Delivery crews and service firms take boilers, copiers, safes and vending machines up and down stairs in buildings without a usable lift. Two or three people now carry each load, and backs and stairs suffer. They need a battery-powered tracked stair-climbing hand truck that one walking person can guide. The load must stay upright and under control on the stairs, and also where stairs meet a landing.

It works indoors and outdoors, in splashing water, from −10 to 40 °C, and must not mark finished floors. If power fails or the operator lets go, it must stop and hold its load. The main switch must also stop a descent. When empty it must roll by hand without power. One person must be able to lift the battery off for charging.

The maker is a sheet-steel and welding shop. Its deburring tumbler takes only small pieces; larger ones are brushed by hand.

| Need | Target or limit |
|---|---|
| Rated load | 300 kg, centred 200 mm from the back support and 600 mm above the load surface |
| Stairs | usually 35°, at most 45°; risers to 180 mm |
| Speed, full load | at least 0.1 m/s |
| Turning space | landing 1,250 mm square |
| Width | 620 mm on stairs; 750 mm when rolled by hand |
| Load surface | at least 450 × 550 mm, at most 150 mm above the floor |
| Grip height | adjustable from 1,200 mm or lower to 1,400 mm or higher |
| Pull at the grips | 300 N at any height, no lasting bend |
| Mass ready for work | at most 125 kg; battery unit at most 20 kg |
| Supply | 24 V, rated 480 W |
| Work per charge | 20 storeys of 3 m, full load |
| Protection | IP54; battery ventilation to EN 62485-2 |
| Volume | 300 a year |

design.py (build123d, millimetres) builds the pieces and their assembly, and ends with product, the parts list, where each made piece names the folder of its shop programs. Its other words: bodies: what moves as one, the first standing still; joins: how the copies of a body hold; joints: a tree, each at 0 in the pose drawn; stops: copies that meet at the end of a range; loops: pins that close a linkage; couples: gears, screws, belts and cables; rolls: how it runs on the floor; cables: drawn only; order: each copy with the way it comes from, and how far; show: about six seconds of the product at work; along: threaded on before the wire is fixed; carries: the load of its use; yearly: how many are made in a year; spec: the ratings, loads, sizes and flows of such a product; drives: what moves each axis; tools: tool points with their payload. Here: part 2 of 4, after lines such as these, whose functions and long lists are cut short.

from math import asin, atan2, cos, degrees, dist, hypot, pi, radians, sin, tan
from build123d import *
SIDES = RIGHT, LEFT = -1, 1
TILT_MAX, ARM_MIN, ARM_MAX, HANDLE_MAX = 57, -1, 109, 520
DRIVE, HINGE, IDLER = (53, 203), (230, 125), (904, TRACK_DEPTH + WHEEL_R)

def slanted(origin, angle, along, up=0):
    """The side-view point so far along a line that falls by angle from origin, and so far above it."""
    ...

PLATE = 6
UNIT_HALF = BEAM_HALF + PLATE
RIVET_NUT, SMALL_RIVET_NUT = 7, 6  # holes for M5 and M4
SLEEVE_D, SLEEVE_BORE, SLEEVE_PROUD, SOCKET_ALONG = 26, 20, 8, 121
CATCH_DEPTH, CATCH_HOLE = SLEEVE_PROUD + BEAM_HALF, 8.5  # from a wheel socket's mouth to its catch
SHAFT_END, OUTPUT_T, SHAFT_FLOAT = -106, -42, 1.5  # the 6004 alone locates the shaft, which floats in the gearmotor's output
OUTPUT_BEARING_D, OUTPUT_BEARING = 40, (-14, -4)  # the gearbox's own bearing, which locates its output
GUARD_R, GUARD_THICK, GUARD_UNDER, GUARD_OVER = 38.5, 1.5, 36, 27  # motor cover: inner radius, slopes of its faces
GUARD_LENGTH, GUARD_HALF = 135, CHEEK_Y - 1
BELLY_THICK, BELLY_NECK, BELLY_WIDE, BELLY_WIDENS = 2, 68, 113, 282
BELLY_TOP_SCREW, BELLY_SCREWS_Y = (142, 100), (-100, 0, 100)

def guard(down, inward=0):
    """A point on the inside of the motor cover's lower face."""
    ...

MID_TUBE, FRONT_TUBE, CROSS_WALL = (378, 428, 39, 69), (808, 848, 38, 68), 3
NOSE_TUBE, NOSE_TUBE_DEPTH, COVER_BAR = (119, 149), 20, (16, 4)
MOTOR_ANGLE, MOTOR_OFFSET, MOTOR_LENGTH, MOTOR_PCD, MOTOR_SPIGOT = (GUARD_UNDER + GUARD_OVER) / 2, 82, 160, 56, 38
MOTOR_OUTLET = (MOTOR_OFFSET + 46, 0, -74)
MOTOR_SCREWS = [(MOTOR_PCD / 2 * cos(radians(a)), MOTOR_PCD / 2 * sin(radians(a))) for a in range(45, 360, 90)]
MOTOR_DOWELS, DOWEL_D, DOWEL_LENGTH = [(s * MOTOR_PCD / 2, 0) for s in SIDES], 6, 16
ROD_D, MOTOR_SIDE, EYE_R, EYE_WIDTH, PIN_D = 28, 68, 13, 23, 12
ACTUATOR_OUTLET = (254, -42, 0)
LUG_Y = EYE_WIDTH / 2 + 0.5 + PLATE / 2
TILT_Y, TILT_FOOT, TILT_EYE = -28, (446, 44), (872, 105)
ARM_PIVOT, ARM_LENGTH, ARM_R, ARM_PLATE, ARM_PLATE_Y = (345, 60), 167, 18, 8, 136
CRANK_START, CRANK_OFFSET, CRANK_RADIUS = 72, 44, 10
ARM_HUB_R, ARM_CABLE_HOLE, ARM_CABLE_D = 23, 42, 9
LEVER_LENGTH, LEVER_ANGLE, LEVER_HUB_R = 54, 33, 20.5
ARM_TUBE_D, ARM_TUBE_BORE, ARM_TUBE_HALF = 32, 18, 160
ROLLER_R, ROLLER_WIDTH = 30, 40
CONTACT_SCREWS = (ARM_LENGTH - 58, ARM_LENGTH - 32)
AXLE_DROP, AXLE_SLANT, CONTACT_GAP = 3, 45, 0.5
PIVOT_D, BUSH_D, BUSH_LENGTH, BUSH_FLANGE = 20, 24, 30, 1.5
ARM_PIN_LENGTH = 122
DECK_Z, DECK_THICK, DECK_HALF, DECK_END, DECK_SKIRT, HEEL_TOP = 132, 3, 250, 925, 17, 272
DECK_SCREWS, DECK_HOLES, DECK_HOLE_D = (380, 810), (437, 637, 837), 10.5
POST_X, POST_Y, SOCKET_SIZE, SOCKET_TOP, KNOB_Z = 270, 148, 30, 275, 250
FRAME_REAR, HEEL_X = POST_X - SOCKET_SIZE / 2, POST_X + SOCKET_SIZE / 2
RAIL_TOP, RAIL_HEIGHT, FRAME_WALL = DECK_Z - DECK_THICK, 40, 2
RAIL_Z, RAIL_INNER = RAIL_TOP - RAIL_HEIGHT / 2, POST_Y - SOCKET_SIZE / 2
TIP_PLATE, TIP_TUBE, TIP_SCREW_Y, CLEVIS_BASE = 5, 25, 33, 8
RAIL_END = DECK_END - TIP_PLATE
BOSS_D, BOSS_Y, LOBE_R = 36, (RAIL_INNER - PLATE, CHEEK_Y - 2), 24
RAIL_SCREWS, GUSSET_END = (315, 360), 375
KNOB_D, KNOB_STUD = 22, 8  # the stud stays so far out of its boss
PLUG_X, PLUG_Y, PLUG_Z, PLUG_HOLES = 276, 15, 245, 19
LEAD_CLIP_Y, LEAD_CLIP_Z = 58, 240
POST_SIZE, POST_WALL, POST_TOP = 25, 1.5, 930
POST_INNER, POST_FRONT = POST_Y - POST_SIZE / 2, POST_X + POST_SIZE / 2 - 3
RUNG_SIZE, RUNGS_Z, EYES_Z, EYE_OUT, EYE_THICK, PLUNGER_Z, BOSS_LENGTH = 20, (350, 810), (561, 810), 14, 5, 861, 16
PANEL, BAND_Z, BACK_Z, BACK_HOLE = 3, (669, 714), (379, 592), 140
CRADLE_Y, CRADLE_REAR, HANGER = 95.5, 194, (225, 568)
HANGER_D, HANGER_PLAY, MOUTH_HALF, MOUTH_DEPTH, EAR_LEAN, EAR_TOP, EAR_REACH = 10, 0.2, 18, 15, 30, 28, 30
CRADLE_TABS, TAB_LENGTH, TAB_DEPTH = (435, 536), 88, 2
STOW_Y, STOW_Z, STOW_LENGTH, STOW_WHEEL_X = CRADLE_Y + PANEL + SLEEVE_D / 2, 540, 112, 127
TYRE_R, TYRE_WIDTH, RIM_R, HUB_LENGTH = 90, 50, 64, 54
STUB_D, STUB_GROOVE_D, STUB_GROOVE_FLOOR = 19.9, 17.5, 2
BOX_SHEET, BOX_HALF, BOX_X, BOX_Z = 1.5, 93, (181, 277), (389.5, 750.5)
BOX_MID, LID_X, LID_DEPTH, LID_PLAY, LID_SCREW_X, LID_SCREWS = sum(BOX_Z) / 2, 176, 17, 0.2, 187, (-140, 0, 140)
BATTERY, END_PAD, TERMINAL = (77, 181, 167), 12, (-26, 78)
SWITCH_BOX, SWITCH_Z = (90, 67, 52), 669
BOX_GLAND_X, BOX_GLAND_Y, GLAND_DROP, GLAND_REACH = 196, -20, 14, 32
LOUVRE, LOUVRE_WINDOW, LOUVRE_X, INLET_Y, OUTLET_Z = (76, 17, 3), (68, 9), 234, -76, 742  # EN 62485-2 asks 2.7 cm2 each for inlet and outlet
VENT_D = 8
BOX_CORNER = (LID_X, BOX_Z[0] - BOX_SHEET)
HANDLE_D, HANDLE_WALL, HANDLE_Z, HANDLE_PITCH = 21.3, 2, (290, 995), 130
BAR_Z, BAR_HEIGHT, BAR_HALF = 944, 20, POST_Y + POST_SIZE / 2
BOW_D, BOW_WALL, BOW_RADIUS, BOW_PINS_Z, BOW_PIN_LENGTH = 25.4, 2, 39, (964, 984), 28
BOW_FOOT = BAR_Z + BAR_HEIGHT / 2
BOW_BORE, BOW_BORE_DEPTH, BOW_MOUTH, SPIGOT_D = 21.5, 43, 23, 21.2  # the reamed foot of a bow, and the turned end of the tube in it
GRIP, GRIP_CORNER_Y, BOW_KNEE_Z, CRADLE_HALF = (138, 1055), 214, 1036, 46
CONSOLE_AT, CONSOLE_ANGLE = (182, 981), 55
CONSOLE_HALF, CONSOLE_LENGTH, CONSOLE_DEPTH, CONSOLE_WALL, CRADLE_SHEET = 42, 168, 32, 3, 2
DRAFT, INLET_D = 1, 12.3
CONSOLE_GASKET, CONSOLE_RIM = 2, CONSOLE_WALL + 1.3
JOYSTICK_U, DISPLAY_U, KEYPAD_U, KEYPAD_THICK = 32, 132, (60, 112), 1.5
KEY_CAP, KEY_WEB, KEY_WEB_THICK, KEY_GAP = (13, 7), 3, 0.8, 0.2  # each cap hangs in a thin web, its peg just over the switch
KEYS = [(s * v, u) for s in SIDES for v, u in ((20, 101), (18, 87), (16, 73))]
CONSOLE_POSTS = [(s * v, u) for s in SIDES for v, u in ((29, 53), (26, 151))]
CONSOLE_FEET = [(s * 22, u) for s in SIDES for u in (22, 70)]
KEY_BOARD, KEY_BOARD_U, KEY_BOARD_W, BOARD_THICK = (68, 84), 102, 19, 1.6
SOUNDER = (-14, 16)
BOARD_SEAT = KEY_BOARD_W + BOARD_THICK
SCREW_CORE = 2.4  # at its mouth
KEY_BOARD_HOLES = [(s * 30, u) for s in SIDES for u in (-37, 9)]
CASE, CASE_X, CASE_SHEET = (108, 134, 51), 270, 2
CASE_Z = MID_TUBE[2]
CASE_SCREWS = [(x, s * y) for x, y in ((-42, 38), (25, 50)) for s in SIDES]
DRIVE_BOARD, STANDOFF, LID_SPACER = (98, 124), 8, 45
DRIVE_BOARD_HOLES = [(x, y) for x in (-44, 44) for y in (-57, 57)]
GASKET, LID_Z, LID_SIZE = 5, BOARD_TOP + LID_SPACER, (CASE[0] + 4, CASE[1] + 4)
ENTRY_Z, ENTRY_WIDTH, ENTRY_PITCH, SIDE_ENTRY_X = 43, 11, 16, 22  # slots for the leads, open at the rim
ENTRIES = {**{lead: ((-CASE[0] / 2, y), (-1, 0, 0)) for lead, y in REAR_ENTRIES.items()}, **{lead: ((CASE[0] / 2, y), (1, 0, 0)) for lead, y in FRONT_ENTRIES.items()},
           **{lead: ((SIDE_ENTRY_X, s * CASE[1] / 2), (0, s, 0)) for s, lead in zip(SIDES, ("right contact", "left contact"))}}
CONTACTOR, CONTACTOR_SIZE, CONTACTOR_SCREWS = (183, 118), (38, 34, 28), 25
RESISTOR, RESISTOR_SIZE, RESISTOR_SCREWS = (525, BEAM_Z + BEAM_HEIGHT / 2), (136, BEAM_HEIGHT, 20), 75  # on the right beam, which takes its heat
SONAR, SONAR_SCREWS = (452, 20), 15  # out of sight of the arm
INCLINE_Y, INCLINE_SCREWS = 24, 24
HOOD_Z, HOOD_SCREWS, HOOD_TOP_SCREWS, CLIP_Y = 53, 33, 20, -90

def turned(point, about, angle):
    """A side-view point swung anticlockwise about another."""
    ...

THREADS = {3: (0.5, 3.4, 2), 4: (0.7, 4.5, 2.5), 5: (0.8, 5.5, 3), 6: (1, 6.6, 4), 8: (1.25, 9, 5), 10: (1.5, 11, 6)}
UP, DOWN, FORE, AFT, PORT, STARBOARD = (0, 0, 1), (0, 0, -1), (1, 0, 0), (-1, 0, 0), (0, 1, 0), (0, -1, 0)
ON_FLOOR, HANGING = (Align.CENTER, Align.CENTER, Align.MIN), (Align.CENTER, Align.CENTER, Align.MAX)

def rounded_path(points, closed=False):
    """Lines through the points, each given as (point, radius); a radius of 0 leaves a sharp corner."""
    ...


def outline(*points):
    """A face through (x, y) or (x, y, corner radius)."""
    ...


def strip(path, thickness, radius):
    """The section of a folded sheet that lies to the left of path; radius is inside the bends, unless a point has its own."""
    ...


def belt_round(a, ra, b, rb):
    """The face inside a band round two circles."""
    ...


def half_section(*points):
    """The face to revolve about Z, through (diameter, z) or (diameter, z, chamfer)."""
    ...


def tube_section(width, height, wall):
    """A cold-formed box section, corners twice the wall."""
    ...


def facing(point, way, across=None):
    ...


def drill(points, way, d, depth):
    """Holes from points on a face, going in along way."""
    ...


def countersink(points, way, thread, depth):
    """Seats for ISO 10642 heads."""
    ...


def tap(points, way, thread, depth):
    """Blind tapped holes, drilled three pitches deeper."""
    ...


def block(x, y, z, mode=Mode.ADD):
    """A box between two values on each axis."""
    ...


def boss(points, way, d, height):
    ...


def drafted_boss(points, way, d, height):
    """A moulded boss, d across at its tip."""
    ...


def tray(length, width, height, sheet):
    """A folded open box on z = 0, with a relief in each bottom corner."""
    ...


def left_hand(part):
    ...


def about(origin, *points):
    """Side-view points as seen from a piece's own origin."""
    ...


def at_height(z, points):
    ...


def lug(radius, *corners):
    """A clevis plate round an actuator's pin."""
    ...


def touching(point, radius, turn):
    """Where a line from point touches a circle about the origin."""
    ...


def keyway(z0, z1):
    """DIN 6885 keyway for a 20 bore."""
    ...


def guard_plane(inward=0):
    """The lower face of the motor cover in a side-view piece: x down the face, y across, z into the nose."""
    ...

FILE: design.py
def make_belly_guard():
    """Its two windows take the folded rollers; its tongue carries the ultrasonic sensor."""
    low, front, tongue = CASE_Z - BELLY_THICK, MID_TUBE[1] - 6, SONAR[0] + SONAR_SCREWS + 8
    knee = guard((guard(0, -BELLY_THICK)[1] - low) / sin(radians(GUARD_UNDER)), -BELLY_THICK)
    path = about(DRIVE, guard(GUARD_LENGTH + 0.5, -BELLY_THICK), knee, (front, low))
    floor = Plane(origin=(-DRIVE[0], low - DRIVE[1]), x_dir=FORE, z_dir=PORT)
    with BuildPart() as sheet:
        extrude(strip(path, BELLY_THICK, BELLY_THICK), BELLY_NECK, both=True)
        with BuildSketch(guard_plane(-BELLY_THICK)):
            with Locations(((GUARD_LENGTH + 0.5 + NOSE_TUBE[1]) / 2, 0)):
                Rectangle(NOSE_TUBE[1] - GUARD_LENGTH - 0.5, 2 * GUARD_HALF)
            with Locations(*[(BELLY_TOP_SCREW[0], s * BELLY_TOP_SCREW[1]) for s in SIDES]):
                Circle(THREADS[4][1] / 2, mode=Mode.SUBTRACT)
        extrude(amount=BELLY_THICK)
        extrude(floor * outline((BELLY_WIDENS, -BELLY_WIDE, 8), (front, -BELLY_WIDE, 8), *[(x, SONAR[1] + y, 4) for x, y in ((front, -16), (tongue, -16), (tongue, 16), (front, 16))],
                                (front, BELLY_WIDE, 8), (BELLY_WIDENS, BELLY_WIDE, 8)), BELLY_THICK, dir=PORT)
        for d, points in ((THREADS[5][1], [(sum(MID_TUBE[:2]) / 2, y) for y in BELLY_SCREWS_Y]), (19, [SONAR]),
                          (THREADS[4][1], [(CASE_X + x, y) for x, y in CASE_SCREWS] + [(SONAR[0] + s * SONAR_SCREWS, SONAR[1]) for s in SIDES])):
            drill([(x - DRIVE[0], low - DRIVE[1], -y) for x, y in points], PORT, d, BELLY_THICK)
    return sheet.part


def make_sensor_hood():
    """Holds the drop sensor, which looks down in front of the cross tube."""
    with BuildPart() as hood:
        block((0, 4), (-HOOD_SCREWS - 7, HOOD_SCREWS + 7), (-9, 9))
        extrude(Plane.XZ * outline((0, -17), (27, -17, 2), (36, -2, 2), (36, 9, 2), (0, 9)), 27, both=True)
        block((7, 27), (-24, 24), (-17, 5), Mode.SUBTRACT)
        drill([(4, s * HOOD_SCREWS, 0) for s in SIDES], AFT, THREADS[4][1], 4)
        countersink([(20, s * HOOD_TOP_SCREWS, 9) for s in SIDES], DOWN, 3, 4)
        drill([(11, -12, 9)], DOWN, 6, 4)
    return hood.part


# ---------------------------------------------------------------- controller

def entry_slot(width, top):
    """A U about a lead's axis, open toward +x."""
    with BuildSketch() as slot:
        Circle(width / 2)
        Rectangle(top, width, align=(Align.MIN, Align.CENTER))
    return slot.sketch


def make_controller_case():
    """Each lead is plugged to the board and laid into its slot from above, so no plug has to pass a hole."""
    slot = entry_slot(ENTRY_WIDTH, CASE[2] - ENTRY_Z)
    with BuildPart() as case:
        tray(*CASE, CASE_SHEET)
        for point, way in ENTRIES.values():
            extrude(facing((*point, ENTRY_Z), way, UP) * slot, -CASE_SHEET, mode=Mode.SUBTRACT)
        drill(at_height(0, CASE_SCREWS), UP, 5.4, CASE_SHEET)
        drill(at_height(0, DRIVE_BOARD_HOLES), UP, 4.2, CASE_SHEET)
    return case.part


def make_controller_lid():
    """Screwed from above onto the board's spacers, which set the gasket's squeeze."""
    with BuildPart() as lid:
        with BuildSketch():
            RectangleRounded(*LID_SIZE, 3)
        extrude(amount=CASE_SHEET)
        drill(at_height(0, DRIVE_BOARD_HOLES), UP, THREADS[3][1], CASE_SHEET)
    return lid.part


def frame_gasket(length, width):
    with BuildPart() as gasket:
        with BuildSketch():
            RectangleRounded(length, width, 1)
            RectangleRounded(length - 14, width - 14, 3, mode=Mode.SUBTRACT)
        extrude(amount=GASKET)
    return gasket.part


def make_lid_gasket():
    return frame_gasket(*LID_SIZE)


def corner_seal(sheet, height):
    """Sealant in the relief and the seam of a corner of a folded box; the corner is at the origin."""
    bend = 2 * sheet
    with BuildPart() as bead:
        block((-bend, 0), (-bend, 0), (0, bend + sheet))
        extrude(outline((-sheet, -sheet), (-bend, -sheet), (-sheet, -bend)), height, dir=UP)
    return bead.part


def bare_board(size, holes, d):
    with BuildPart() as board:
        with BuildSketch():
            RectangleRounded(*size, 3)
        extrude(amount=BOARD_THICK)
        drill(at_height(0, holes), UP, d, BOARD_THICK)
    return board.part


def make_drive_board():
    return bare_board(DRIVE_BOARD, DRIVE_BOARD_HOLES, 3.2)


# ---------------------------------------------------------------- stabilising arm

def make_arm_tube():
    """Its bore is narrower than the pins, which stand between it and the covers"""
    half = [(ARM_TUBE_BORE, ARM_TUBE_HALF - BUSH_LENGTH - 4.8), (BUSH_D, ARM_TUBE_HALF - BUSH_LENGTH - 3), (BUSH_D, ARM_TUBE_HALF, 1), (ARM_TUBE_D, ARM_TUBE_HALF, 0.5)]
    with BuildPart() as tube:
        revolve(half_section(*half, *[(p[0], -p[1], *p[2:]) for p in half[::-1]]))
    return tube.part


def axle_slot(side=RIGHT):
    """A roller hangs at the far end of this slot until the floor lifts its axle to the contact sensor."""
    slant = -side * AXLE_SLANT
    with Locations(slanted((-ARM_LENGTH, 0), -slant, -AXLE_DROP / 2)):
        SlotCenterToCenter(AXLE_DROP, PIN_D + 0.2, rotation=slant, mode=Mode.SUBTRACT)


def make_arm_plate():
    with BuildPart() as plate:
        with BuildSketch():
            add(belt_round((0, 0), ARM_HUB_R, (-ARM_LENGTH, 0), ARM_R))
            axle_slot()
        extrude(amount=ARM_PLATE / 2, both=True)
        for d, points in ((ARM_TUBE_D + 0.3, [0]), (ARM_CABLE_D, [ARM_CABLE_HOLE]), (3, CONTACT_SCREWS)):
            drill([(-x, 0, ARM_PLATE / 2) for x in points], DOWN, d, ARM_PLATE)
    return plate.part


def arm_crank(side):
    """The inner side of the fork; z = 0 lies on the arm plate."""
    reach, neck = ARM_HUB_R, 10 - CRANK_START
    path = [(reach, 0), (-CRANK_START, 0), (-CRANK_START - CRANK_OFFSET, -CRANK_OFFSET), (-ARM_LENGTH - ARM_R, -CRANK_OFFSET)]
    with BuildPart() as crank:
        extrude(Plane.XZ * strip(path, ARM_PLATE, CRANK_RADIUS), reach, both=True)
        with BuildSketch():
            Circle(reach)
            add(belt_round((0, 0), ARM_R, (-ARM_LENGTH, 0), ARM_R))
            add(outline(touching((neck, ARM_R), reach, -1), (neck, ARM_R), (neck, -ARM_R), touching((neck, -ARM_R), reach, 1)))
            axle_slot(side)
        extrude(amount=-CRANK_OFFSET - ARM_PLATE, mode=Mode.INTERSECT)
        drill([(0, 0, 0)], DOWN, ARM_TUBE_D + 0.3, ARM_PLATE)
        drill([(-ARM_CABLE_HOLE, 0, 0)], DOWN, ARM_CABLE_D, ARM_PLATE)
    return crank.part


def make_arm_crank_right():
    return arm_crank(RIGHT)


def make_arm_crank_left():
    return arm_crank(LEFT)


def make_arm_lever():
    """Its waist passes the mid cross tube as the arm folds"""
    with BuildPart() as lever:
        with BuildSketch():
            add(belt_round((0, 0), LEVER_HUB_R, (LEVER_LENGTH, 0), EYE_R))
            with Locations((35, -24.5)):
                Circle(14, mode=Mode.SUBTRACT)
        extrude(amount=PLATE / 2, both=True)
        drill([(0, 0, PLATE / 2)], DOWN, ARM_TUBE_D + 0.3, PLATE)
        drill([(LEVER_LENGTH, 0, PLATE / 2)], DOWN, PIN_D, PLATE)
    return lever.part


def make_arm_pin():
    """z = 0 at its outer end, which is tapped for a puller"""
    d = PIVOT_D - 0.06
    with BuildPart() as pin:
        revolve(half_section((0, -ARM_PIN_LENGTH), (d, -ARM_PIN_LENGTH, 1), (d, 0, 0.5), (0, 0)))
        tap([(0, 0, 0)], DOWN, 8, 12)
    return pin.part


def make_flange_bush():
    """Under the platform's hinge and the arm"""
    d, bore = BUSH_D + 0.06, PIVOT_D + 0.05  # the press closes the bore to size
    with BuildPart() as bush:
        revolve(half_section((bore, -BUSH_LENGTH, 0.3), (d, -BUSH_LENGTH, 0.5), (d, 0), (30, 0), (30, BUSH_FLANGE), (bore, BUSH_FLANGE, 0.5)))
    return bush.part


def headed_pin(grip, head):
    """The groove takes an E-clip DIN 6799 9."""
    d = PIN_D - 0.06
    with BuildPart() as pin:
        revolve(half_section((0, -grip - 4), (d, -grip - 4, 0.8), (d, -grip - 1.15), (9, -grip - 1.15), (9, -grip), (d, -grip), (d, 0), (16, 0), (16, head, 0.8), (0, head)))
    return pin.part


CLEVIS_GRIP, ROLLER_GRIP = 2 * LUG_Y + PLATE + 0.3, CRANK_OFFSET + 2 * ARM_PLATE + 0.3


def make_clevis_pin():
    return headed_pin(CLEVIS_GRIP, 3)


def make_roller_axle():
    """Its long head is the contact sensor's target."""
    return headed_pin(ROLLER_GRIP, 14)


# ---------------------------------------------------------------- platform

def make_platform_rail():
    with BuildPart() as rail:
        extrude(Plane.YZ * tube_section(SOCKET_SIZE, RAIL_HEIGHT, FRAME_WALL), RAIL_END - FRAME_REAR, dir=FORE)
        for d, places in ((SMALL_RIVET_NUT, DECK_SCREWS), (DECK_HOLE_D, DECK_HOLES)):
            drill([(x - FRAME_REAR, 0, RAIL_HEIGHT / 2) for x in places], DOWN, d, FRAME_WALL)
        for s in SIDES:
            countersink([(x - FRAME_REAR, s * SOCKET_SIZE / 2, 0) for x in RAIL_SCREWS], (0, -s, 0), 8, FRAME_WALL)
    return rail.part


def make_heel_tube():
    with BuildPart() as tube:
        extrude(Plane.XZ * tube_section(SOCKET_SIZE, SOCKET_SIZE, FRAME_WALL), BOSS_Y[0], both=True)
        drill([(SOCKET_SIZE / 2, INCLINE_Y + s * INCLINE_SCREWS, 0) for s in SIDES], AFT, SMALL_RIVET_NUT, FRAME_WALL)
    return tube.part


def tip_screws(x):
    return [(x, TILT_Y + s * TIP_SCREW_Y, 0) for s in SIDES]


def make_tip_tube():
    with BuildPart() as tube:
        extrude(Plane.XZ * tube_section(TIP_TUBE, RAIL_HEIGHT, CROSS_WALL), RAIL_INNER, both=True)
        drill(tip_screws(TIP_TUBE / 2), AFT, THREADS[6][1], TIP_TUBE)
    return tube.part


def make_tip_plate():
    with BuildPart() as plate:
        with BuildSketch(Plane.YZ):
            RectangleRounded(2 * POST_Y + SOCKET_SIZE, RAIL_HEIGHT, 4)
        extrude(amount=TIP_PLATE)
        countersink(tip_screws(TIP_PLATE), AFT, 6, TIP_PLATE)
    return plate.part


def make_clevis_base():
    with BuildPart() as plate:
        with BuildSketch():
            RectangleRounded(2 * TIP_SCREW_Y + 20, RAIL_HEIGHT - 2, 4)
        extrude(amount=CLEVIS_BASE)
        drill([(s * TIP_SCREW_Y, 0, 0) for s in SIDES], UP, 6, CLEVIS_BASE)
    return plate.part


def make_rod_lug():
    foot = RAIL_END - TIP_TUBE - CLEVIS_BASE - TILT_EYE[0]
    return lug(14, (0, -14), (foot, -14), (foot, 14), (0, 14))


def make_socket_tube():
    with BuildPart() as tube:
        extrude(tube_section(SOCKET_SIZE, SOCKET_SIZE, FRAME_WALL), SOCKET_TOP - RAIL_TOP, dir=UP)
        drill([(SOCKET_SIZE / 2, 0, KNOB_Z - RAIL_TOP)], AFT, THREADS[10][1], FRAME_WALL)
    return tube.part


def hinge_plate(*corners, tapped=()):
    first, *middle, last = about(HINGE, *corners)
    with BuildPart() as plate:
        with BuildSketch():
            Circle(LOBE_R)
            add(outline(touching(first[:2], LOBE_R, -1), first, *middle, last, touching(last[:2], LOBE_R, 1)))
        extrude(amount=PLATE / 2, both=True)
        drill([(0, 0, PLATE / 2)], DOWN, BOSS_D + 0.3, PLATE)
        if tapped:
            drill(at_height(PLATE / 2, about(HINGE, *tapped)), DOWN, 8, PLATE)
    return plate.part


def make_platform_gusset():
    low, top = RAIL_TOP - RAIL_HEIGHT + 2, RAIL_TOP - 2
    return hinge_plate((FRAME_REAR + 6, low, 20), (GUSSET_END, low, 10), (GUSSET_END, top, 10), (HEEL_X - 2, top), (HEEL_X - 2, 200, 8), (FRAME_REAR + 2, 200, 8),
                       tapped=[(x, RAIL_Z) for x in RAIL_SCREWS])


def make_hinge_ear():
    return hinge_plate((FRAME_REAR, HINGE[1] - LOBE_R), (FRAME_REAR, 178))


def make_hinge_boss():
    length = BOSS_Y[1] - BOSS_Y[0]
    with BuildPart() as sleeve:
        revolve(half_section((BUSH_D, -length, 0.5), (BOSS_D, -length, 0.5), (BOSS_D, 0, 0.5), (BUSH_D, 0, 0.5)))
    return sleeve.part


def make_screw_boss():
    """Takes a locking knob or an index plunger."""
    with BuildPart() as sleeve:
        revolve(half_section((10, 0), (18, 0, 0.5), (18, BOSS_LENGTH, 1), (10, BOSS_LENGTH)))
    return sleeve.part


def make_plug_bracket():
    """Carries the power socket, and on its wing the clip of the console's lead"""
    height, clip = PLUG_Z - RAIL_TOP, (PLUG_Y - LEAD_CLIP_Y, LEAD_CLIP_Z - RAIL_TOP)
    with BuildPart() as plate:
        extrude(outline((-19, 0), (19, 0), (19, height + 12, 5), (clip[0] - 8, height + 12, 5), (clip[0] - 8, clip[1] - 8, 5), (-19, clip[1] - 8, 5)), PANEL)
        drill([(s * PLUG_HOLES / 2, height, 0) for s in SIDES], UP, 3, PANEL)
        drill([(*clip, 0)], UP, 4, PANEL)
    return plate.part


def make_deck():
    """One sheet: deck, heel plate and two skirts. The origin is under the heel."""
    t, length, heel, bend = DECK_THICK, DECK_END - HEEL_X, HEEL_TOP - RAIL_TOP, 2 * DECK_THICK
    skirts = strip([(DECK_HALF, t - DECK_SKIRT), (DECK_HALF, t), (-DECK_HALF, t), (-DECK_HALF, t - DECK_SKIRT)], t, t)
    with BuildPart() as deck:
        extrude(Plane.XZ * strip([(0, heel / 2), (0, 0), (length, 0)], t, t), DECK_HALF - bend, both=True)
        extrude(Plane.YZ * outline((-DECK_HALF, bend + t), (DECK_HALF, bend + t), (DECK_HALF, heel, 12), (-DECK_HALF, heel, 12)), t, dir=FORE)
        extrude(Plane.YZ.offset(bend + t) * skirts, length - bend - t, dir=FORE)
        countersink([(x - HEEL_X, s * POST_Y, t) for x in DECK_SCREWS for s in SIDES], DOWN, 4, t)
        drill([(x - HEEL_X, s * POST_Y, t) for x in DECK_HOLES for s in SIDES], DOWN, DECK_HOLE_D, t)
    return deck.part


# ---------------------------------------------------------------- upright

def make_post():
    """Its holes look toward the other post."""
    with BuildPart() as post:
        extrude(tube_section(POST_SIZE, POST_SIZE, POST_WALL), POST_TOP - RAIL_TOP, dir=UP)
        drill([(POST_SIZE / 2, 0, KNOB_Z - RAIL_TOP)], AFT, 8, POST_WALL)
        drill([(POST_SIZE / 2, 0, PLUNGER_Z - RAIL_TOP)], AFT, 8, POST_WALL)
    return post.part


def make_rung():
    with BuildPart() as rung:
        extrude(Plane.XZ * tube_section(RUNG_SIZE, RUNG_SIZE, POST_WALL), POST_INNER, both=True)
        drill([(0, 0, -RUNG_SIZE / 2)], UP, 4, POST_WALL)  # weld vent
    return rung.part


def make_band():
    with BuildPart() as band:
        Box(2 * POST_INNER, BAND_Z[1] - BAND_Z[0], PANEL, align=ON_FLOOR)
    return band.part


def make_back_plate():
    """The tabs of the cradle's sides stand in its four slits."""
    with BuildPart() as plate:
        Box(2 * POST_INNER, BACK_Z[1] - BACK_Z[0], PANEL, align=ON_FLOOR)
        drill([(0, 0, 0)], UP, BACK_HOLE, PANEL)
        with Locations(*[(s * (CRADLE_Y + PANEL / 2), z - sum(BACK_Z) / 2) for s in SIDES for z in CRADLE_TABS]):
            Box(PANEL + 0.4, TAB_LENGTH + 0.4, PANEL, align=ON_FLOOR, mode=Mode.SUBTRACT)
    return plate.part


def make_cradle_side_right():
    """The battery box hangs in its slot, which has a V mouth, and slides down its leaning ear. The origin is at the box's rear lower edge."""
    (rear, _), (front, top), (pin, seat) = about(BOX_CORNER, (CRADLE_REAR, 0), (POST_FRONT, BACK_Z[1]), (HANGER[0], HANGER[1] + HANGER_PLAY))
    half, foot = HANGER_D / 2 + HANGER_PLAY, -12
    ear = Plane(origin=(0, 0, 0), x_dir=slanted((0, 0), -EAR_LEAN, 1), z_dir=UP)
    root, crest = (slanted((0, 0), -EAR_LEAN, PANEL, up) for up in (foot, EAR_TOP))
    with BuildPart() as side:
        with BuildSketch(Plane.XY.offset(-PANEL)):
            add(outline(root, (front, root[1]), (front, top), (pin + MOUTH_HALF, top, 3), (pin + half, top - MOUTH_DEPTH, 5), (pin + half, seat), (pin - half, seat),
                        (pin - half, top - MOUTH_DEPTH, 5), (pin - MOUTH_HALF, top, 3), (rear, top, 5), (rear, crest[1], 5), crest))
            with Locations(*about(BOX_CORNER, *[(POST_FRONT, z) for z in CRADLE_TABS])):
                Rectangle(2 * TAB_DEPTH, TAB_LENGTH)
            with Locations((pin, seat)):
                Circle(half, mode=Mode.SUBTRACT)
        extrude(amount=PANEL)
        extrude(ear.location * Pos(0, foot) * (Plane.XZ * strip([(PANEL + 1, 0), (-PANEL, 0), (-PANEL, -3 * PANEL)], PANEL, PANEL)), EAR_TOP - foot, dir=ear.y_dir)
        extrude(ear.location * (Plane.YZ * outline((foot, -3 * PANEL), (foot, -EAR_REACH, 8), (EAR_TOP, -EAR_REACH, 8), (EAR_TOP, -3 * PANEL))), PANEL, dir=-ear.x_dir)
    return side.part


def make_cradle_side_left():
    return left_hand(make_cradle_side_right())


def make_stow_socket():
    """z = 0 at its mouth."""
    with BuildPart() as socket:
        revolve(half_section((SLEEVE_BORE, -STOW_LENGTH), (SLEEVE_D, -STOW_LENGTH), (SLEEVE_D, 0), (SLEEVE_BORE, 0, 0.5)))
        drill([(SLEEVE_D / 2, 0, -CATCH_DEPTH)], AFT, 4, SLEEVE_D)
    return socket.part


STUB_COLLAR = POST_FRONT - STOW_LENGTH - STOW_WHEEL_X - HUB_LENGTH / 2
STUB_END = STUB_COLLAR + HUB_LENGTH + 0.2


def make_stub_axle():
    """z = 0 at the socket's mouth. The sprung ball of a catch snaps into its groove, stowed or in the nose; the 45 degree flanks lift it at a firm pull."""
    d, catch, floor = 19.96, -CATCH_DEPTH, STUB_GROOVE_FLOOR / 2
    mouth = floor + (STUB_D - STUB_GROOVE_D) / 2
    with BuildPart() as axle:
        revolve(half_section((0, -75), (STUB_D, -75, 2.5), (STUB_D, catch - mouth), (STUB_GROOVE_D, catch - floor), (STUB_GROOVE_D, catch + floor), (STUB_D, catch + mouth), (STUB_D, 0),
                             (26, 0, 0.5), (26, STUB_COLLAR, 0.5), (d, STUB_COLLAR), (d, STUB_END, 0.5), (0, STUB_END)))
        tap([(0, 0, STUB_END)], DOWN, 8, 13)
    return axle.part


def make_strap_eye():
    with BuildPart() as eye:
        with BuildSketch():
            add(outline((0, -EYE_OUT + 1.5), (EYE_OUT, -EYE_OUT + 1.5), (EYE_OUT, EYE_OUT - 1.5), (0, EYE_OUT - 1.5)))
            with Locations((EYE_OUT, 0)):
                Circle(EYE_OUT - 1.5)
                Circle(7.5, mode=Mode.SUBTRACT)
        extrude(amount=EYE_THICK / 2, both=True)
    return eye.part


# ---------------------------------------------------------------- battery box: x across, y up, z to the rear

BOX_SIZE = (2 * BOX_HALF, BOX_Z[1] - BOX_Z[0], BOX_X[1] - BOX_X[0])


def make_battery_case():
    """Air comes in by a window in its floor, and the batteries' gas leaves by one at the very top of its left wall"""
    floor, windows = -BOX_SIZE[1] / 2, BOX_X[1] - LOUVRE_X
    with BuildPart() as case:
        tray(*BOX_SIZE, BOX_SHEET)
        for s in SIDES:
            drill([(s * BOX_HALF, up, BOX_X[1] - LID_SCREW_X) for up in LID_SCREWS], (-s, 0, 0), 2.7, BOX_SHEET)
        drill([(-BOX_GLAND_Y, floor, BOX_X[1] - BOX_GLAND_X)], PORT, 16.2, BOX_SHEET)
        with BuildSketch(Plane((-INLET_Y, floor, windows), UP, PORT), Plane((-BOX_HALF, OUTLET_Z - BOX_MID, windows), UP, FORE)):
            RectangleRounded(*LOUVRE_WINDOW, 2)
        extrude(amount=BOX_SHEET, mode=Mode.SUBTRACT)
    return case.part


def make_battery_lid():
    """Its flanges lap the case all round; z = 0 on its outer face, z toward the case."""
    length, width = (size + 2 * (BOX_SHEET + LID_PLAY) for size in BOX_SIZE[:2])
    with BuildPart() as lid:
        tray(length, width, LID_DEPTH, BOX_SHEET)
        block((BOX_GLAND_Y - 13, BOX_GLAND_Y + 13), (-width / 2, BOX_SHEET - width / 2), (BOX_GLAND_X - LID_X - 11, LID_DEPTH), Mode.SUBTRACT)
        with BuildSketch():
            with Locations((0, SWITCH_Z - BOX_MID)):
                RectangleRounded(SWITCH_BOX[0] - 14, SWITCH_BOX[1] - 8, 3)
        extrude(amount=BOX_SHEET, mode=Mode.SUBTRACT)
        for s in SIDES:
            drill([(s * length / 2, up, LID_SCREW_X - LID_X) for up in LID_SCREWS], (-s, 0, 0), 3.6, BOX_SHEET)
    return lid.part


def make_battery_gasket():
    return frame_gasket(*BOX_SIZE[:2])


def make_switch_housing():
    """It breathes through a membrane over the hole in its floor."""
    with BuildPart() as housing:
        tray(*SWITCH_BOX, BOX_SHEET)
        for s, d in zip(SIDES, (VENT_D, 20.5)):
            drill([(0, s * SWITCH_BOX[1] / 2, SWITCH_BOX[2] / 2)], (0, -s, 0), d, BOX_SHEET)
    return housing.part


def make_hanger_pin():
    neck = CRADLE_Y + PANEL + 2 - BOX_HALF
    with BuildPart() as pin:
        revolve(half_section((0, 0), (HANGER_D, 0), (HANGER_D, neck), (14, neck, 1), (14, neck + 3, 0.8), (0, neck + 3)))
    return pin.part


def pad(length, width, thick):
    with BuildPart() as foam:
        with BuildSketch():
            RectangleRounded(length, width, 4)
        extrude(amount=thick)
    return foam.part


def make_end_pad():
    return pad(60, 120, END_PAD)


def make_lid_pad():
    return pad(24, 120, 22)


# ---------------------------------------------------------------- handle and console

def make_handle_tube():
    """z = 0 at its lower end; the plunger holes look along +x."""
    length, step, bore = HANDLE_Z[1] - HANDLE_Z[0], BOW_FOOT - HANDLE_Z[0], HANDLE_D - 2 * HANDLE_WALL
    with BuildPart() as tube:
        revolve(half_section((bore, 0), (HANDLE_D, 0), (HANDLE_D, step), (SPIGOT_D, step), (SPIGOT_D, length, 1), (bore, length)))
        drill([(HANDLE_D / 2, 0, PLUNGER_Z - HANDLE_Z[0] - out) for out in range(0, HANDLE_MAX + 1, HANDLE_PITCH)], AFT, 7, HANDLE_D / 2)
        drill([(HANDLE_D / 2, 0, z - HANDLE_Z[0]) for z in BOW_PINS_Z], AFT, 5, HANDLE_D)
    return tube.part

def make_handle_bar():
    with BuildPart() as bar:
        extrude(Plane.XZ * tube_section(POST_SIZE, BAR_HEIGHT, POST_WALL), BAR_HALF, both=True)
        drill([(0, s * POST_Y, BAR_HEIGHT / 2) for s in SIDES], DOWN, HANDLE_D + 0.2, BAR_HEIGHT)
    return bar.part


def bow_corners(side):
    """The centre line of a handle bow from its foot, corner to corner."""
    back, top = GRIP[0] - POST_X, GRIP[1] - BOW_FOOT
    return [(0, 0, 0), (0, 0, BOW_KNEE_Z - BOW_FOOT), (back, side * (GRIP_CORNER_Y - POST_Y), top), (back, side * (CRADLE_HALF - POST_Y), top)]


def handle_bow(side):
    with BuildPart() as bow:
        with BuildSketch():
            Circle(BOW_D / 2)
            Circle(BOW_D / 2 - BOW_WALL, mode=Mode.SUBTRACT)
        sweep(path=rounded_path(list(zip(bow_corners(side), (0, BOW_RADIUS, BOW_RADIUS, 0)))))
        revolve(half_section((0, 0), (BOW_MOUTH, 0), (BOW_BORE, (BOW_MOUTH - BOW_BORE) / 2), (BOW_BORE, BOW_BORE_DEPTH), (0, BOW_BORE_DEPTH)), mode=Mode.SUBTRACT)
        drill([(0, -BOW_D / 2, z - BOW_FOOT) for z in BOW_PINS_Z], PORT, 5, BOW_D)
    return bow.part


def make_handle_bow_right():
    return handle_bow(RIGHT)


def make_handle_bow_left():
    return handle_bow(LEFT)


def make_bow_plug():
    with BuildPart() as plug:
        revolve(half_section((8, -14), (BOW_D - 2 * BOW_WALL - 0.2, -14, 1), (BOW_D - 2 * BOW_WALL - 0.2, 0, 1), (8, 0)))
    return plug.part


# The console's pieces have x across, y (u) toward the display and z (w) out of the face.
GRIP_U, GRIP_W = about(CONSOLE_AT, turned(GRIP, CONSOLE_AT, -CONSOLE_ANGLE))[0]


def make_console_cradle():
    sheet, (near, far) = CRADLE_SHEET, (12, 78)
    section = strip([(-CRADLE_HALF, GRIP_W + 20), (-CRADLE_HALF, -sheet), (CRADLE_HALF, -sheet), (CRADLE_HALF, GRIP_W + 20)], sheet, sheet)
    with BuildPart() as cradle:
        extrude(Plane.XZ.offset(-near) * section, far - near, dir=PORT)
        with BuildSketch(Plane.YZ):
            add(Pos(GRIP_U, GRIP_W) * outline(touching((near - GRIP_U, 14 - GRIP_W), 13, -1), (near - GRIP_U, 14 - GRIP_W), (near - GRIP_U, -sheet - GRIP_W), (far - GRIP_U, -sheet - GRIP_W),
                                              (far - GRIP_U, 14 - GRIP_W), touching((far - GRIP_U, 14 - GRIP_W), 13, 1)))
            with Locations((GRIP_U, GRIP_W)):
                Circle(13)
        extrude(amount=CRADLE_HALF, both=True, mode=Mode.INTERSECT)
        flat = CRADLE_HALF - 2 * sheet
        extrude(outline((-flat, near), (-26, 2, 6), (26, 2, 6), (flat, near), (flat, far), (flat - 6, 108, 12), (6 - flat, 108, 12), (-flat, far)), sheet, dir=DOWN)
        drill([(-CRADLE_HALF, GRIP_U, GRIP_W)], FORE, THREADS[8][1], 2 * CRADLE_HALF)
        drill(at_height(0, CONSOLE_FEET), DOWN, 3.8, sheet)
    return cradle.part


def console_outline(inset=0):
    v, top = CONSOLE_HALF - inset, CONSOLE_LENGTH - inset
    half = [(v - 6, inset, 27 - inset), (v - 4, 52, 30), (v, 68, 30), (v, top - 11, 12 - inset)]
    return outline(*half, (0, top + 1, 30), *[(-p[0], *p[1:]) for p in half[::-1]])


def keypad_outline(gap=0):
    low, high = KEYPAD_U[0] - gap, KEYPAD_U[1] + gap
    half = [(27 + gap, low, 3), (33 + gap, high, 3), (6 - gap, high, 2), (1.5, high - 14 + gap)]
    return outline(*half, *[(-p[0], *p[1:]) for p in half[::-1]])


def key_outlines(grow=0):
    """The plans of the six caps, so much larger all round."""
    with BuildSketch() as caps:
        with Locations(*KEYS):
            SlotOverall(*(size + 2 * grow for size in KEY_CAP))
    return caps.sketch


def console_hollow():
    with BuildPart() as hollow:
        extrude(Pos(0, 0, CONSOLE_RIM) * console_outline(CONSOLE_WALL), CONSOLE_DEPTH - CONSOLE_WALL - CONSOLE_RIM, taper=DRAFT)
        fillet(hollow.edges().group_by(Axis.Z)[-1], 1)
    return hollow.part


def joystick_guard():
    low, top = -CONSOLE_WALL, 36
    with BuildPart() as fin:
        extrude(Plane.YZ * outline((18, low), (54, low), (44, top, 10), (21, top, 10)), 2, both=True)
        extrude(Plane.XZ * outline((-2, low), (2, low), (1.3, top), (-1.3, top)), 60, dir=PORT, mode=Mode.INTERSECT)
    return fin.part


def make_console_shell():
    wall, face, post = CONSOLE_WALL, CONSOLE_DEPTH, CONSOLE_DEPTH - CONSOLE_WALL - BOARD_SEAT
    screws = CONSOLE_POSTS + [(v, KEY_BOARD_U + u) for v, u in KEY_BOARD_HOLES]
    hollow, fin, openings = console_hollow(), joystick_guard(), key_outlines(KEY_WEB / 2)
    with BuildPart() as shell:
        extrude(Pos(0, 0, CONSOLE_RIM) * console_outline(), face - CONSOLE_RIM, taper=DRAFT)
        fillet(shell.edges().group_by(Axis.Z)[-1], 2.5)
        with Locations(*[(s * 31, 0, face) for s in SIDES]):
            add(fin)
        add(hollow, mode=Mode.SUBTRACT)
        drafted_boss(at_height(face - wall, screws), DOWN, 6, post)
        with Locations(*at_height(BOARD_SEAT, screws)):  # cored for self-tapping screws, with half the usual draft
            Cone(SCREW_CORE / 2, SCREW_CORE / 2 - post * tan(radians(DRAFT / 2)), post, align=ON_FLOOR, mode=Mode.SUBTRACT)
        extrude(Pos(0, 0, face) * keypad_outline(0.3), KEYPAD_THICK, dir=DOWN, mode=Mode.SUBTRACT)
        extrude(Pos(0, 0, face) * openings, wall, dir=DOWN, mode=Mode.SUBTRACT)
        block((-29, 29), (DISPLAY_U - 8, DISPLAY_U + 8), (face - wall, face), Mode.SUBTRACT)
        drill([(0, JOYSTICK_U, face)], DOWN, 22.3, wall)
        drill([(0, 0, face / 2)], PORT, INLET_D, wall + 1)
    return shell.part


def screw_wells():
    """The console's screws sit deep in these."""
    with BuildPart() as wells:
        drafted_boss(at_height(0, CONSOLE_POSTS), UP, 6, BOARD_SEAT - 2)
    return wells.part


def make_console_base():
    wells = screw_wells()
    with BuildPart() as base:
        extrude(console_outline(), CONSOLE_WALL, dir=UP)
        chamfer(base.edges().group_by(Axis.Z)[0], 1)
        drafted_boss(at_height(CONSOLE_WALL, CONSOLE_FEET), UP, 7, 7)
        drill(at_height(0, CONSOLE_FEET), UP, 2.7, CONSOLE_WALL + 7)
        drafted_boss(at_height(CONSOLE_WALL, CONSOLE_POSTS), UP, 9, BOARD_SEAT - CONSOLE_WALL)
        add(wells, mode=Mode.SUBTRACT)
        drill(at_height(0, CONSOLE_POSTS), UP, 3.2, BOARD_SEAT)
        drill([(SOUNDER[0] + 5 * i, KEY_BOARD_U + SOUNDER[1] + 5 * j, 0) for i in (-1, 0, 1) for j in (-1, 0, 1)], UP, 2.5, CONSOLE_WALL)
    return base.part


def make_console_gasket():
    with BuildPart() as gasket:
        with BuildSketch():
            add(console_outline())
            add(console_outline(CONSOLE_WALL), mode=Mode.SUBTRACT)
        extrude(amount=CONSOLE_GASKET)
    return gasket.part


KEY_PEG = CONSOLE_DEPTH - KEYPAD_THICK - BOARD_SEAT - 5 - KEY_GAP  # the switches are 5 high


def key_grooves():
    """Under the web round each cap"""
    rings = key_outlines(KEY_WEB) - key_outlines()
    with BuildPart() as grooves:
        extrude(rings, KEYPAD_THICK - KEY_WEB_THICK, dir=UP)
    return grooves.part


def make_keypad():
    caps, grooves = key_outlines(), key_grooves()
    with BuildPart() as mat:
        extrude(keypad_outline(), KEYPAD_THICK, dir=UP)
        extrude(Pos(0, 0, KEYPAD_THICK) * caps, 2, taper=10)
        add(grooves, mode=Mode.SUBTRACT)
        boss(at_height(0, KEYS), DOWN, 3.5, KEY_PEG)
    return mat.part


def make_console_board():
    return bare_board(KEY_BOARD, KEY_BOARD_HOLES, 3.2)


# ---------------------------------------------------------------- bought units

def make_gearmotor():
    """z = 0 on its mounting face, the motor toward +x"""
    case = 34 - MOTOR_LENGTH
    with BuildPart() as unit:
        boss([(0, 0, 0)], DOWN, 70, -case)
        extrude(Pos(0, 0, case) * belt_round((0, 0), 35, (MOTOR_OFFSET, 0), 37), 34, dir=DOWN)
        boss([(MOTOR_OFFSET, 0, case)], UP, 74, 96)
        boss([(MOTOR_OFFSET, 0, case + 96)], UP, 62, 24)
        boss([(0, 0, 0)], UP, MOTOR_SPIGOT, 3)
        block((MOTOR_OFFSET + 34, MOTOR_OUTLET[0] + 9), (-14, 14), (MOTOR_OUTLET[2] + 10, case + 92))
        boss([MOTOR_OUTLET], UP, 15, 10)
        drill([(0, 0, 3)], DOWN, 32.1, 10 - SHAFT_END - UNIT_HALF)
        drill([(0, 0, OUTPUT_BEARING[1] + 0.05)], DOWN, OUTPUT_BEARING_D + 0.1, OUTPUT_BEARING[1] - OUTPUT_BEARING[0] + 0.1)
        drill(at_height(0, MOTOR_DOWELS), DOWN, DOWEL_D, DOWEL_LENGTH - PLATE)
        drill(at_height(0, MOTOR_SCREWS), DOWN, 6, 14)
    return unit.part


def make_gearmotor_output():
    face, floor, (low, high) = OUTPUT_T + UNIT_HALF, SHAFT_END + UNIT_HALF - 2, OUTPUT_BEARING
    with BuildPart() as sleeve:
        revolve(half_section((0, floor - 4.9), (32, floor - 4.9), (32, face), (20, face, 0.5), (20, floor), (0, floor)))
        revolve(half_section((32, low), (OUTPUT_BEARING_D, low), (OUTPUT_BEARING_D, high), (32, high)))
        keyway(floor, face)
    return sleeve.part


def make_actuator_housing():
    """The rear pin lies on y; the rod runs out along x, the motor lies toward -y."""
    def section(x, grow=0):
        return Plane.YZ.offset(x) * outline((-MOTOR_SIDE - 36 - grow, -36 - grow, 35 + grow), (-30, -36 - grow, 60), (29 + grow, -29 - grow, 14), (29 + grow, 29 + grow, 14), (-30, 36 + grow, 60), (-MOTOR_SIDE - 36 - grow, 36 + grow, 35 + grow))

    can = outline((-MOTOR_SIDE - 36, -36, 35), (-30, -36, 6), (-22, -18), (-22, 18), (-30, 36, 6), (-MOTOR_SIDE - 36, 36, 35))
    with BuildPart() as housing:
        loft([section(40, -7), section(56)], ruled=True)
        extrude(section(56, -1), 1, dir=FORE)
        extrude(section(57), 35, dir=FORE)
        extrude(Plane.YZ.offset(92) * can, ACTUATOR_OUTLET[0] - 14 - 92, dir=FORE)
        chamfer(housing.faces().sort_by(Axis.X)[-1].edges(), 4)
        extrude(Plane.YZ.offset(25) * outline((-44, -20, 12), (22, -22, 10), (22, 22, 10), (-44, 20, 12)), 16, dir=FORE)
        boss([(41, y, z) for y, z in ((-84, 17), (-84, -17), (-50, 24), (-50, -24))], AFT, 7, 3)
        drill([(40, -MOTOR_SIDE, 0)], FORE, 13, 1.5)
        boss([(41.5, -MOTOR_SIDE, 0)], AFT, 10, 1.5)
        boss([ACTUATOR_OUTLET], AFT, 16, 14)
        drill([(25, 0, 0)], FORE, 34, 67)
    return housing.part


def actuator_eye(neck):
    """An eye of the actuator about its pin, flat as far as x = neck."""
    with BuildSketch(Plane.XZ) as eye:
        Circle(EYE_R)
        with Locations((neck / 2, 0)):
            Rectangle(abs(neck), 2 * EYE_R)
        Circle(PIN_D / 2, mode=Mode.SUBTRACT)
    return eye.sketch


def make_actuator_tube(closed):
    """A rear eye on a hexagon, an extrusion with ribbed sides, and an end cap."""
    size, start, cap = 44, 92, closed - 82
    with BuildPart() as tube:
        extrude(actuator_eye(18), EYE_WIDTH / 2, both=True)
        with BuildSketch(Plane.YZ.offset(18)):
            RegularPolygon(17, 6, rotation=30)
        extrude(amount=7)
        boss([(25, 0, 0)], FORE, 34, start - 25)
        with BuildSketch(Plane.YZ.offset(start)):
            RectangleRounded(size, size, 8)
            with Locations(*[(s * size / 2, t * z) for s in SIDES for t in SIDES for z in (6, 9, 12)]):
                Rectangle(2, 1.5, mode=Mode.SUBTRACT)
        extrude(amount=cap - start)
        with BuildSketch(Plane.YZ.offset(cap)):
            RectangleRounded(size, size, 8)
        extrude(amount=10)
        chamfer(tube.faces().sort_by(Axis.X)[-1].edges(), 1.5)
        boss([(closed - 72, 0, 0)], FORE, 38, 7)
        drill([(closed - 65, 0, 0)], AFT, ROD_D + 0.1, closed - 155)
    return tube.part


def make_actuator_rod(closed):
    """Its pin lies on y."""
    with BuildPart() as rod:
        extrude(actuator_eye(-55), EYE_WIDTH / 2, both=True)
        boss([(-55, 0, 0)], AFT, ROD_D, closed - 149)
    return rod.part


def make_roller_tread():
    half = ROLLER_WIDTH / 2
    with BuildPart() as tread:
        revolve(Plane.XZ * outline((21, -half), (ROLLER_R, -half, 5), (ROLLER_R, half, 5), (21, half)))
    return tread.part


def make_roller_hub():
    half = CRANK_OFFSET / 2 - 0.5
    with BuildPart() as hub:
        revolve(half_section((PIN_D, -half), (20, -half), (20, 2 - half), (42, 2 - half), (42, half - 2), (20, half - 2), (20, half), (PIN_D, half)))
    return hub.part


def make_wheel_tyre():
    half = TYRE_WIDTH / 2
    with BuildPart() as tyre:
        revolve(Plane.XZ * outline((RIM_R, -half), (RIM_R + 8, -half, 10), (TYRE_R - 1, 2 - half, 5), (TYRE_R, 0, 150), (TYRE_R - 1, half - 2, 5), (RIM_R + 8, half, 10), (RIM_R, half)))
        for s in SIDES:
            for r in (RIM_R + 2, RIM_R + 4.5):
                revolve(half_section((2 * r, s * half), (2 * r + 2, s * half), (2 * r + 1, s * (half - 0.8))), mode=Mode.SUBTRACT)
    return tyre.part


def make_wheel_hub():
    """Its web is folded: five pockets in each face. The bearings' seals lie sunk between their rings."""
    half = [(20, HUB_LENGTH / 2), (28, HUB_LENGTH / 2), (28, 24), (38, 24), (38, 25), (44, 25), (44, 26), (56, 26, 1), (56, 22), (2 * RIM_R - 8, 19), (2 * RIM_R - 8, 24), (2 * RIM_R, 24)]
    with BuildPart() as hub:
        revolve(half_section(*half, *[(p[0], -p[1], *p[2:]) for p in half[::-1]]))
        for s in SIDES:
            with BuildSketch(Plane.XY.offset(s * 26)):
                with PolarLocations(0, 5, start_angle=18 + s * 18):
                    add(outline((29, -8, 2), (RIM_R - 7, -17, 3), (RIM_R - 4, 0, 40), (RIM_R - 7, 17, 3), (29, 8, 2)))
            extrude(amount=-s * 40, mode=Mode.SUBTRACT)
    return hub.part


def make_battery():
    """Sealed lead, 12 V 20 Ah, with two M5 terminals in its rear corners"""
    depth, width, height = BATTERY
    with BuildPart() as battery:
        Box(depth, width, height, align=ON_FLOOR)
        chamfer(battery.edges(), 2)
        for s in SIDES:
            block((-depth / 2, TERMINAL[0] + 14), (s * width / 2, s * (TERMINAL[1] - 14)), (height - 18, height), Mode.SUBTRACT)
        posts = [(TERMINAL[0], s * TERMINAL[1], height - 18) for s in SIDES]
        boss(posts, UP, 14, 3)
        drill(at_height(height - 15, posts), DOWN, 5, 10)
    return battery.part


def make_terminal_fuse():
    with BuildPart() as fuse:
        Box(20, 20, 10, align=ON_FLOOR)
        drill([(0, 0, 0)], UP, THREADS[5][1], 10)
    return fuse.part


def make_key_fuse():
    """A sealed holder for a blade fuse; z = 0 on its adhesive foot"""
    with BuildPart() as holder:
        Box(14, 30, 12, align=ON_FLOOR)
        chamfer(holder.edges().group_by(Axis.Z)[-1], 1.5)
    return holder.part


def make_isolator():
    """z = 0 under the panel; two main studs and two for the control pole. The key's cross pin passes the slot only when it is off."""
    with BuildPart() as body:
        revolve(half_section((0, -26), (36, -26, 2), (36, 0), (20, 0), (20, 12, 0.5), (8.1, 12), (8.1, -1.4), (14, -1.4), (14, -6), (0, -6)))
        block((-6.5, 6.5), (-1.7, 1.7), (-2, 12), Mode.SUBTRACT)
        boss([(0, s * 9, -26) for s in SIDES], DOWN, 8, 10)
        boss([(s * 12, 0, -26) for s in SIDES], DOWN, 4, 8)
    return body.part


def make_isolator_key():
    with BuildPart() as key:
        revolve(half_section((0, -5.9), (8, -5.9), (8, 12.1), (13, 12.1), (13, 27), (0, 27)))
        boss([(-6, 0, -3)], FORE, 3, 12)
        extrude(Plane.XZ * outline((-6, 24), (6, 24), (18, 29, 4), (18, 41, 6), (-18, 41, 6), (-18, 29, 4)), 4.5, both=True)
    return key.part


def make_bumper():
    with BuildPart() as bumper:
        Cone(8, 7, 3, align=ON_FLOOR)
    return bumper.part


def make_carry_handle():
    """A chest handle, folded down."""
    with BuildPart() as handle:
        block((-6, 26), (-42, 42), (0, 1.5))
        boss([(0, -34, 5.5)], PORT, 10, 68)
        with BuildSketch(Plane.XZ.offset(-30)):
            with Locations((0, 5.5)):
                Circle(3)
        sweep(path=rounded_path([((0, 30, 5.5), 0), ((0, 46, 5.5), 8), ((-40, 46, 5.5), 16), ((-40, -46, 5.5), 16), ((0, -46, 5.5), 8), ((0, -30, 5.5), 0)]))
    return handle.part


def power_connector(holes):
    """One half of a two-pole connector with a pilot contact between the poles; it mates at y = 0."""
    with BuildPart() as half:
        block((-18.5, 18.5), (-38, 0), (0, 16))
        chamfer(half.edges().filter_by(Axis.Y), 1.5)
        drill([(s * 8, -38, 8) for s in SIDES], PORT, 10, 6)
        drill([(0, -38, 8)], PORT, 3, 6)
        if holes:
            drill([(s * PLUG_HOLES / 2, -20, 0) for s in SIDES], UP, THREADS[3][1], 16)
            block((-15, 15), (-12, 0), (3, 13), Mode.SUBTRACT)
        else:
            block((-15, 15), (0, 12), (2.98, 13.02))
    return half.part


def make_plunger_body():
    """z = 0 on the boss."""
    with BuildPart() as body:
        boss([(0, 0, 0)], DOWN, 10, BOSS_LENGTH - 1)
        with BuildSketch():
            RegularPolygon(6, 6, major_radius=False)
        extrude(amount=8)
        drill([(0, 0, 8)], DOWN, 6.05, BOSS_LENGTH + 8)
    return body.part


def make_plunger_pin():
    with BuildPart() as pin:
        revolve(half_section((0, -BOSS_LENGTH - 7), (6, -BOSS_LENGTH - 7, 0.6), (6, 8), (8, 8), (8, 16, 1), (0, 16)))
        with Locations(facing((0, 0, 24), FORE)):
            Torus(11, 1)
    return pin.part


def make_locking_knob():
    """z = 0 on the boss. Its dog stands in the post's hole, and the cone behind the dog presses the post against the socket."""
    wall, top = -BOSS_LENGTH - (SOCKET_SIZE - POST_SIZE) / 2, KNOB_STUD + 18
    with BuildPart() as knob:
        revolve(half_section((0, wall - 4), (7, wall - 4, 0.5), (7, wall - 0.5), (10, wall + 1), (10, KNOB_STUD), (15, KNOB_STUD), (15, top - 10), (KNOB_D, top - 8), (KNOB_D, top, 1.5), (0, top)))
        with Locations((0, 0, KNOB_STUD)), PolarLocations(KNOB_D / 2 + 2, 6):
            Cylinder(3.5, top, align=ON_FLOOR, mode=Mode.SUBTRACT)
    return knob.part


def make_joystick():
    """z = 0 on the face of the console; the bellows are its flange."""
    folds = [p for k in range(4) for p in ((32 - 3 * k, 1.5 + 5 * k), (32 - 3 * k, 4 + 5 * k), (26 - 3 * k, 5.2 + 5 * k))]
    with BuildPart() as body:
        revolve(half_section((0, -20), (22, -20), (22, 0), (32, 0), *folds[1:], (15, 20.2), (8.1, 0), (8.1, -4.05), (0, -4.05)))
    return body.part


def make_joystick_lever():
    with BuildPart() as lever:
        Sphere(4)
        revolve(Plane.XZ * outline((0, 0), (2, 0), (2, 23), (8, 25, 1), (9.5, 38, 5), (0, 39)))
    return lever.part


def make_display():
    """z = 0 against the inside of the face."""
    with BuildPart() as display:
        Box(64, 22, 4, align=HANGING)
        Box(57.4, 15.4, 2, align=ON_FLOOR)
    return display.part


def make_console_socket():
    """z = 0 on the outside of the wall."""
    with BuildPart() as socket:
        revolve(half_section((0, -12), (12, -12), (12, 0), (16, 0), (16, 3), (14, 3), (14, 18, 1), (9, 18), (9, 6), (0, 6)))
    return socket.part


def make_console_plug():
    """Angled; its lead leaves along +x."""
    with BuildPart() as plug:
        revolve(half_section((0, 6), (9, 6), (9, 18), (13, 18), (13, 36, 2), (0, 36)))
        with Locations(facing((0, 0, 29), FORE)):
            Cone(6, 4.5, 32, align=ON_FLOOR)
    return plug.part


def flanged_box(size, screws, thread):
    """A unit that stands on z = 0 with a fixing ear at each end of x."""
    with BuildPart() as unit:
        Box(*size, align=ON_FLOOR)
        chamfer(unit.edges().group_by(Axis.Z)[-1], 1.5)
        with BuildSketch():
            SlotCenterToCenter(2 * screws, 10)
        extrude(amount=3)
        drill([(s * screws, 0, 0) for s in SIDES], UP, THREADS[thread][1], 3)
    return unit.part


def make_contactor():
    return flanged_box(CONTACTOR_SIZE, CONTACTOR_SCREWS, 4)


def make_modem():
    return flanged_box((*CONTACTOR_SIZE[:2], 18), CONTACTOR_SCREWS, 4)


def make_braking_resistor():
    return flanged_box(RESISTOR_SIZE, RESISTOR_SCREWS, 4)


def make_louvre():
    """z = 0 on its adhesive face; the two slots slope down toward -y. Its fleece is left out"""
    thick, slots = LOUVRE[2], [outline((y - 1.25, 0), (y + 1.25, 0), (y - 0.75, LOUVRE[2]), (y - 3.25, LOUVRE[2])) for y in (-2, 3)]
    with BuildPart() as vent:
        Box(*LOUVRE, align=ON_FLOOR)
        chamfer(vent.edges().group_by(Axis.Z)[-1], thick / 3)
        for slot in slots:
            extrude(Plane.YZ * slot, LOUVRE_WINDOW[0] / 2 - 1, both=True, mode=Mode.SUBTRACT)
    return vent.part


def make_incline_sensor():
    return flanged_box((38, 24, 16), INCLINE_SCREWS, 4)


def make_sonar():
    with BuildPart() as sensor:
        Box(2 * SONAR_SCREWS + 10, 24, 26, align=ON_FLOOR)
        boss([(0, 0, 0)], DOWN, 18, BELLY_THICK)
        drill([(s * SONAR_SCREWS, 0, 0) for s in SIDES], UP, 4, 9)
    return sensor.part


def make_drop_sensor():
    with BuildPart() as sensor:
        Box(19, 47, 18, align=HANGING)
        boss([(0, s * 10, -18) for s in SIDES], DOWN, 11, 2)
        drill([(3, s * HOOD_TOP_SCREWS, 0) for s in SIDES], DOWN, 3, 8)
    return sensor.part


def make_contact_sensor():
    """z = 0 on the arm plate, x = 0 at the arm's pivot; its nose looks at the roller axle's head."""
    with BuildPart() as sensor:
        block((-CONTACT_SCREWS[1] - 8, -CONTACT_SCREWS[0] + 8), (-7, 7), (0, 12))
        chamfer(sensor.edges().filter_by(Axis.X).group_by(Axis.Z)[-1], 2.5)
        boss([(-CONTACT_SCREWS[1] - 8, 0, 6.5)], AFT, 10, ARM_LENGTH - CONTACT_SCREWS[1] - 16 - CONTACT_GAP)
        drill([(-x, 0, 12) for x in CONTACT_SCREWS], DOWN, THREADS[3][1], 12)
        drill([(-x, 0, 12) for x in CONTACT_SCREWS], DOWN, 6, 2)
    return sensor.part


def make_cable_clip():
    with BuildPart() as clip:
        block((-5, 11), (-5, 5), (0, 1.5))
        boss([(11, -5, 4)], PORT, 8, 10)
        drill([(11, -5, 4)], PORT, 5, 10)
        drill([(0, 0, 0)], UP, THREADS[4][1], 1.5)
    return clip.part


# ---------------------------------------------------------------- standard parts

def hexagon(flats, z0, z1, mode=Mode.ADD):
    extrude(Pos(0, 0, z0) * outline(*[slanted((0, 0), a, flats / 2 / cos(pi / 6)) for a in range(0, 360, 60)]), z1 - z0, dir=UP, mode=mode)


def screw(head, d, length):
    """head: "button" ISO 7380, "countersunk" ISO 10642, "cap" ISO 4762, "hexagon" ISO 4017, "set" ISO 4026 or "pan" for tapping screws."""
    heads = {"button": [(d, 0), (1.9 * d, 0), (1.9 * d, 0.08 * d), (1.6 * d, 0.3 * d), (d, 0.55 * d), (0, 0.55 * d)], "countersunk": [(d, -0.62 * d), (2.24 * d, 0), (0, 0)],
             "cap": [(d, 0), (1.5 * d + 1, 0), (1.5 * d + 1, d, 0.1 * d), (0, d)], "pan": [(d, 0), (1.9 * d, 0), (1.9 * d, 0.45 * d), (1.25 * d, 0.8 * d), (0, 0.8 * d)]}
    profile = heads.get(head, [(d, 0), (0, 0)])
    with BuildPart() as bolt:
        revolve(half_section((0, -length), (d, -length, 0.1 * d), *profile))
        top = profile[-1][1]
        if head == "hexagon":
            hexagon(13, 0, 5.3)
        else:
            hexagon(d / 2 if head in ("set", "pan") else THREADS[d][2], top - 0.35 * d, top, Mode.SUBTRACT)
    return bolt.part


def nut(d, flats, height):
    with BuildPart() as part:
        hexagon(flats, 0, height)
        drill([(0, 0, 0)], UP, d, height)
    return part.part


def ring(bore, outside, z0, z1):
    with BuildPart() as part:
        revolve(half_section((bore, z0), (outside, z0), (outside, z1), (bore, z1)))
    return part.part


def clip_ring(groove, outside, thick, mouth):
    with BuildPart() as clip:
        revolve(half_section((groove, 0), (outside, 0), (outside, thick), (groove, thick)))
        block((0, outside), (-mouth / 2, mouth / 2), (0, thick), Mode.SUBTRACT)
    return clip.part


def rod(d, length):
    with BuildPart() as part:
        Cylinder(d / 2, length, align=HANGING)
    return part.part


def dowel(d, length):
    with BuildPart() as pin:
        revolve(half_section((0, 0), (d, 0, d / 10), (d, length, d / 10), (0, length)))
    return pin.part


def key(length):
    with BuildPart() as part:
        with BuildSketch(Plane.YZ.offset(6.5)):
            SlotOverall(length, 6, rotation=90)
        extrude(amount=6)
    return part.part
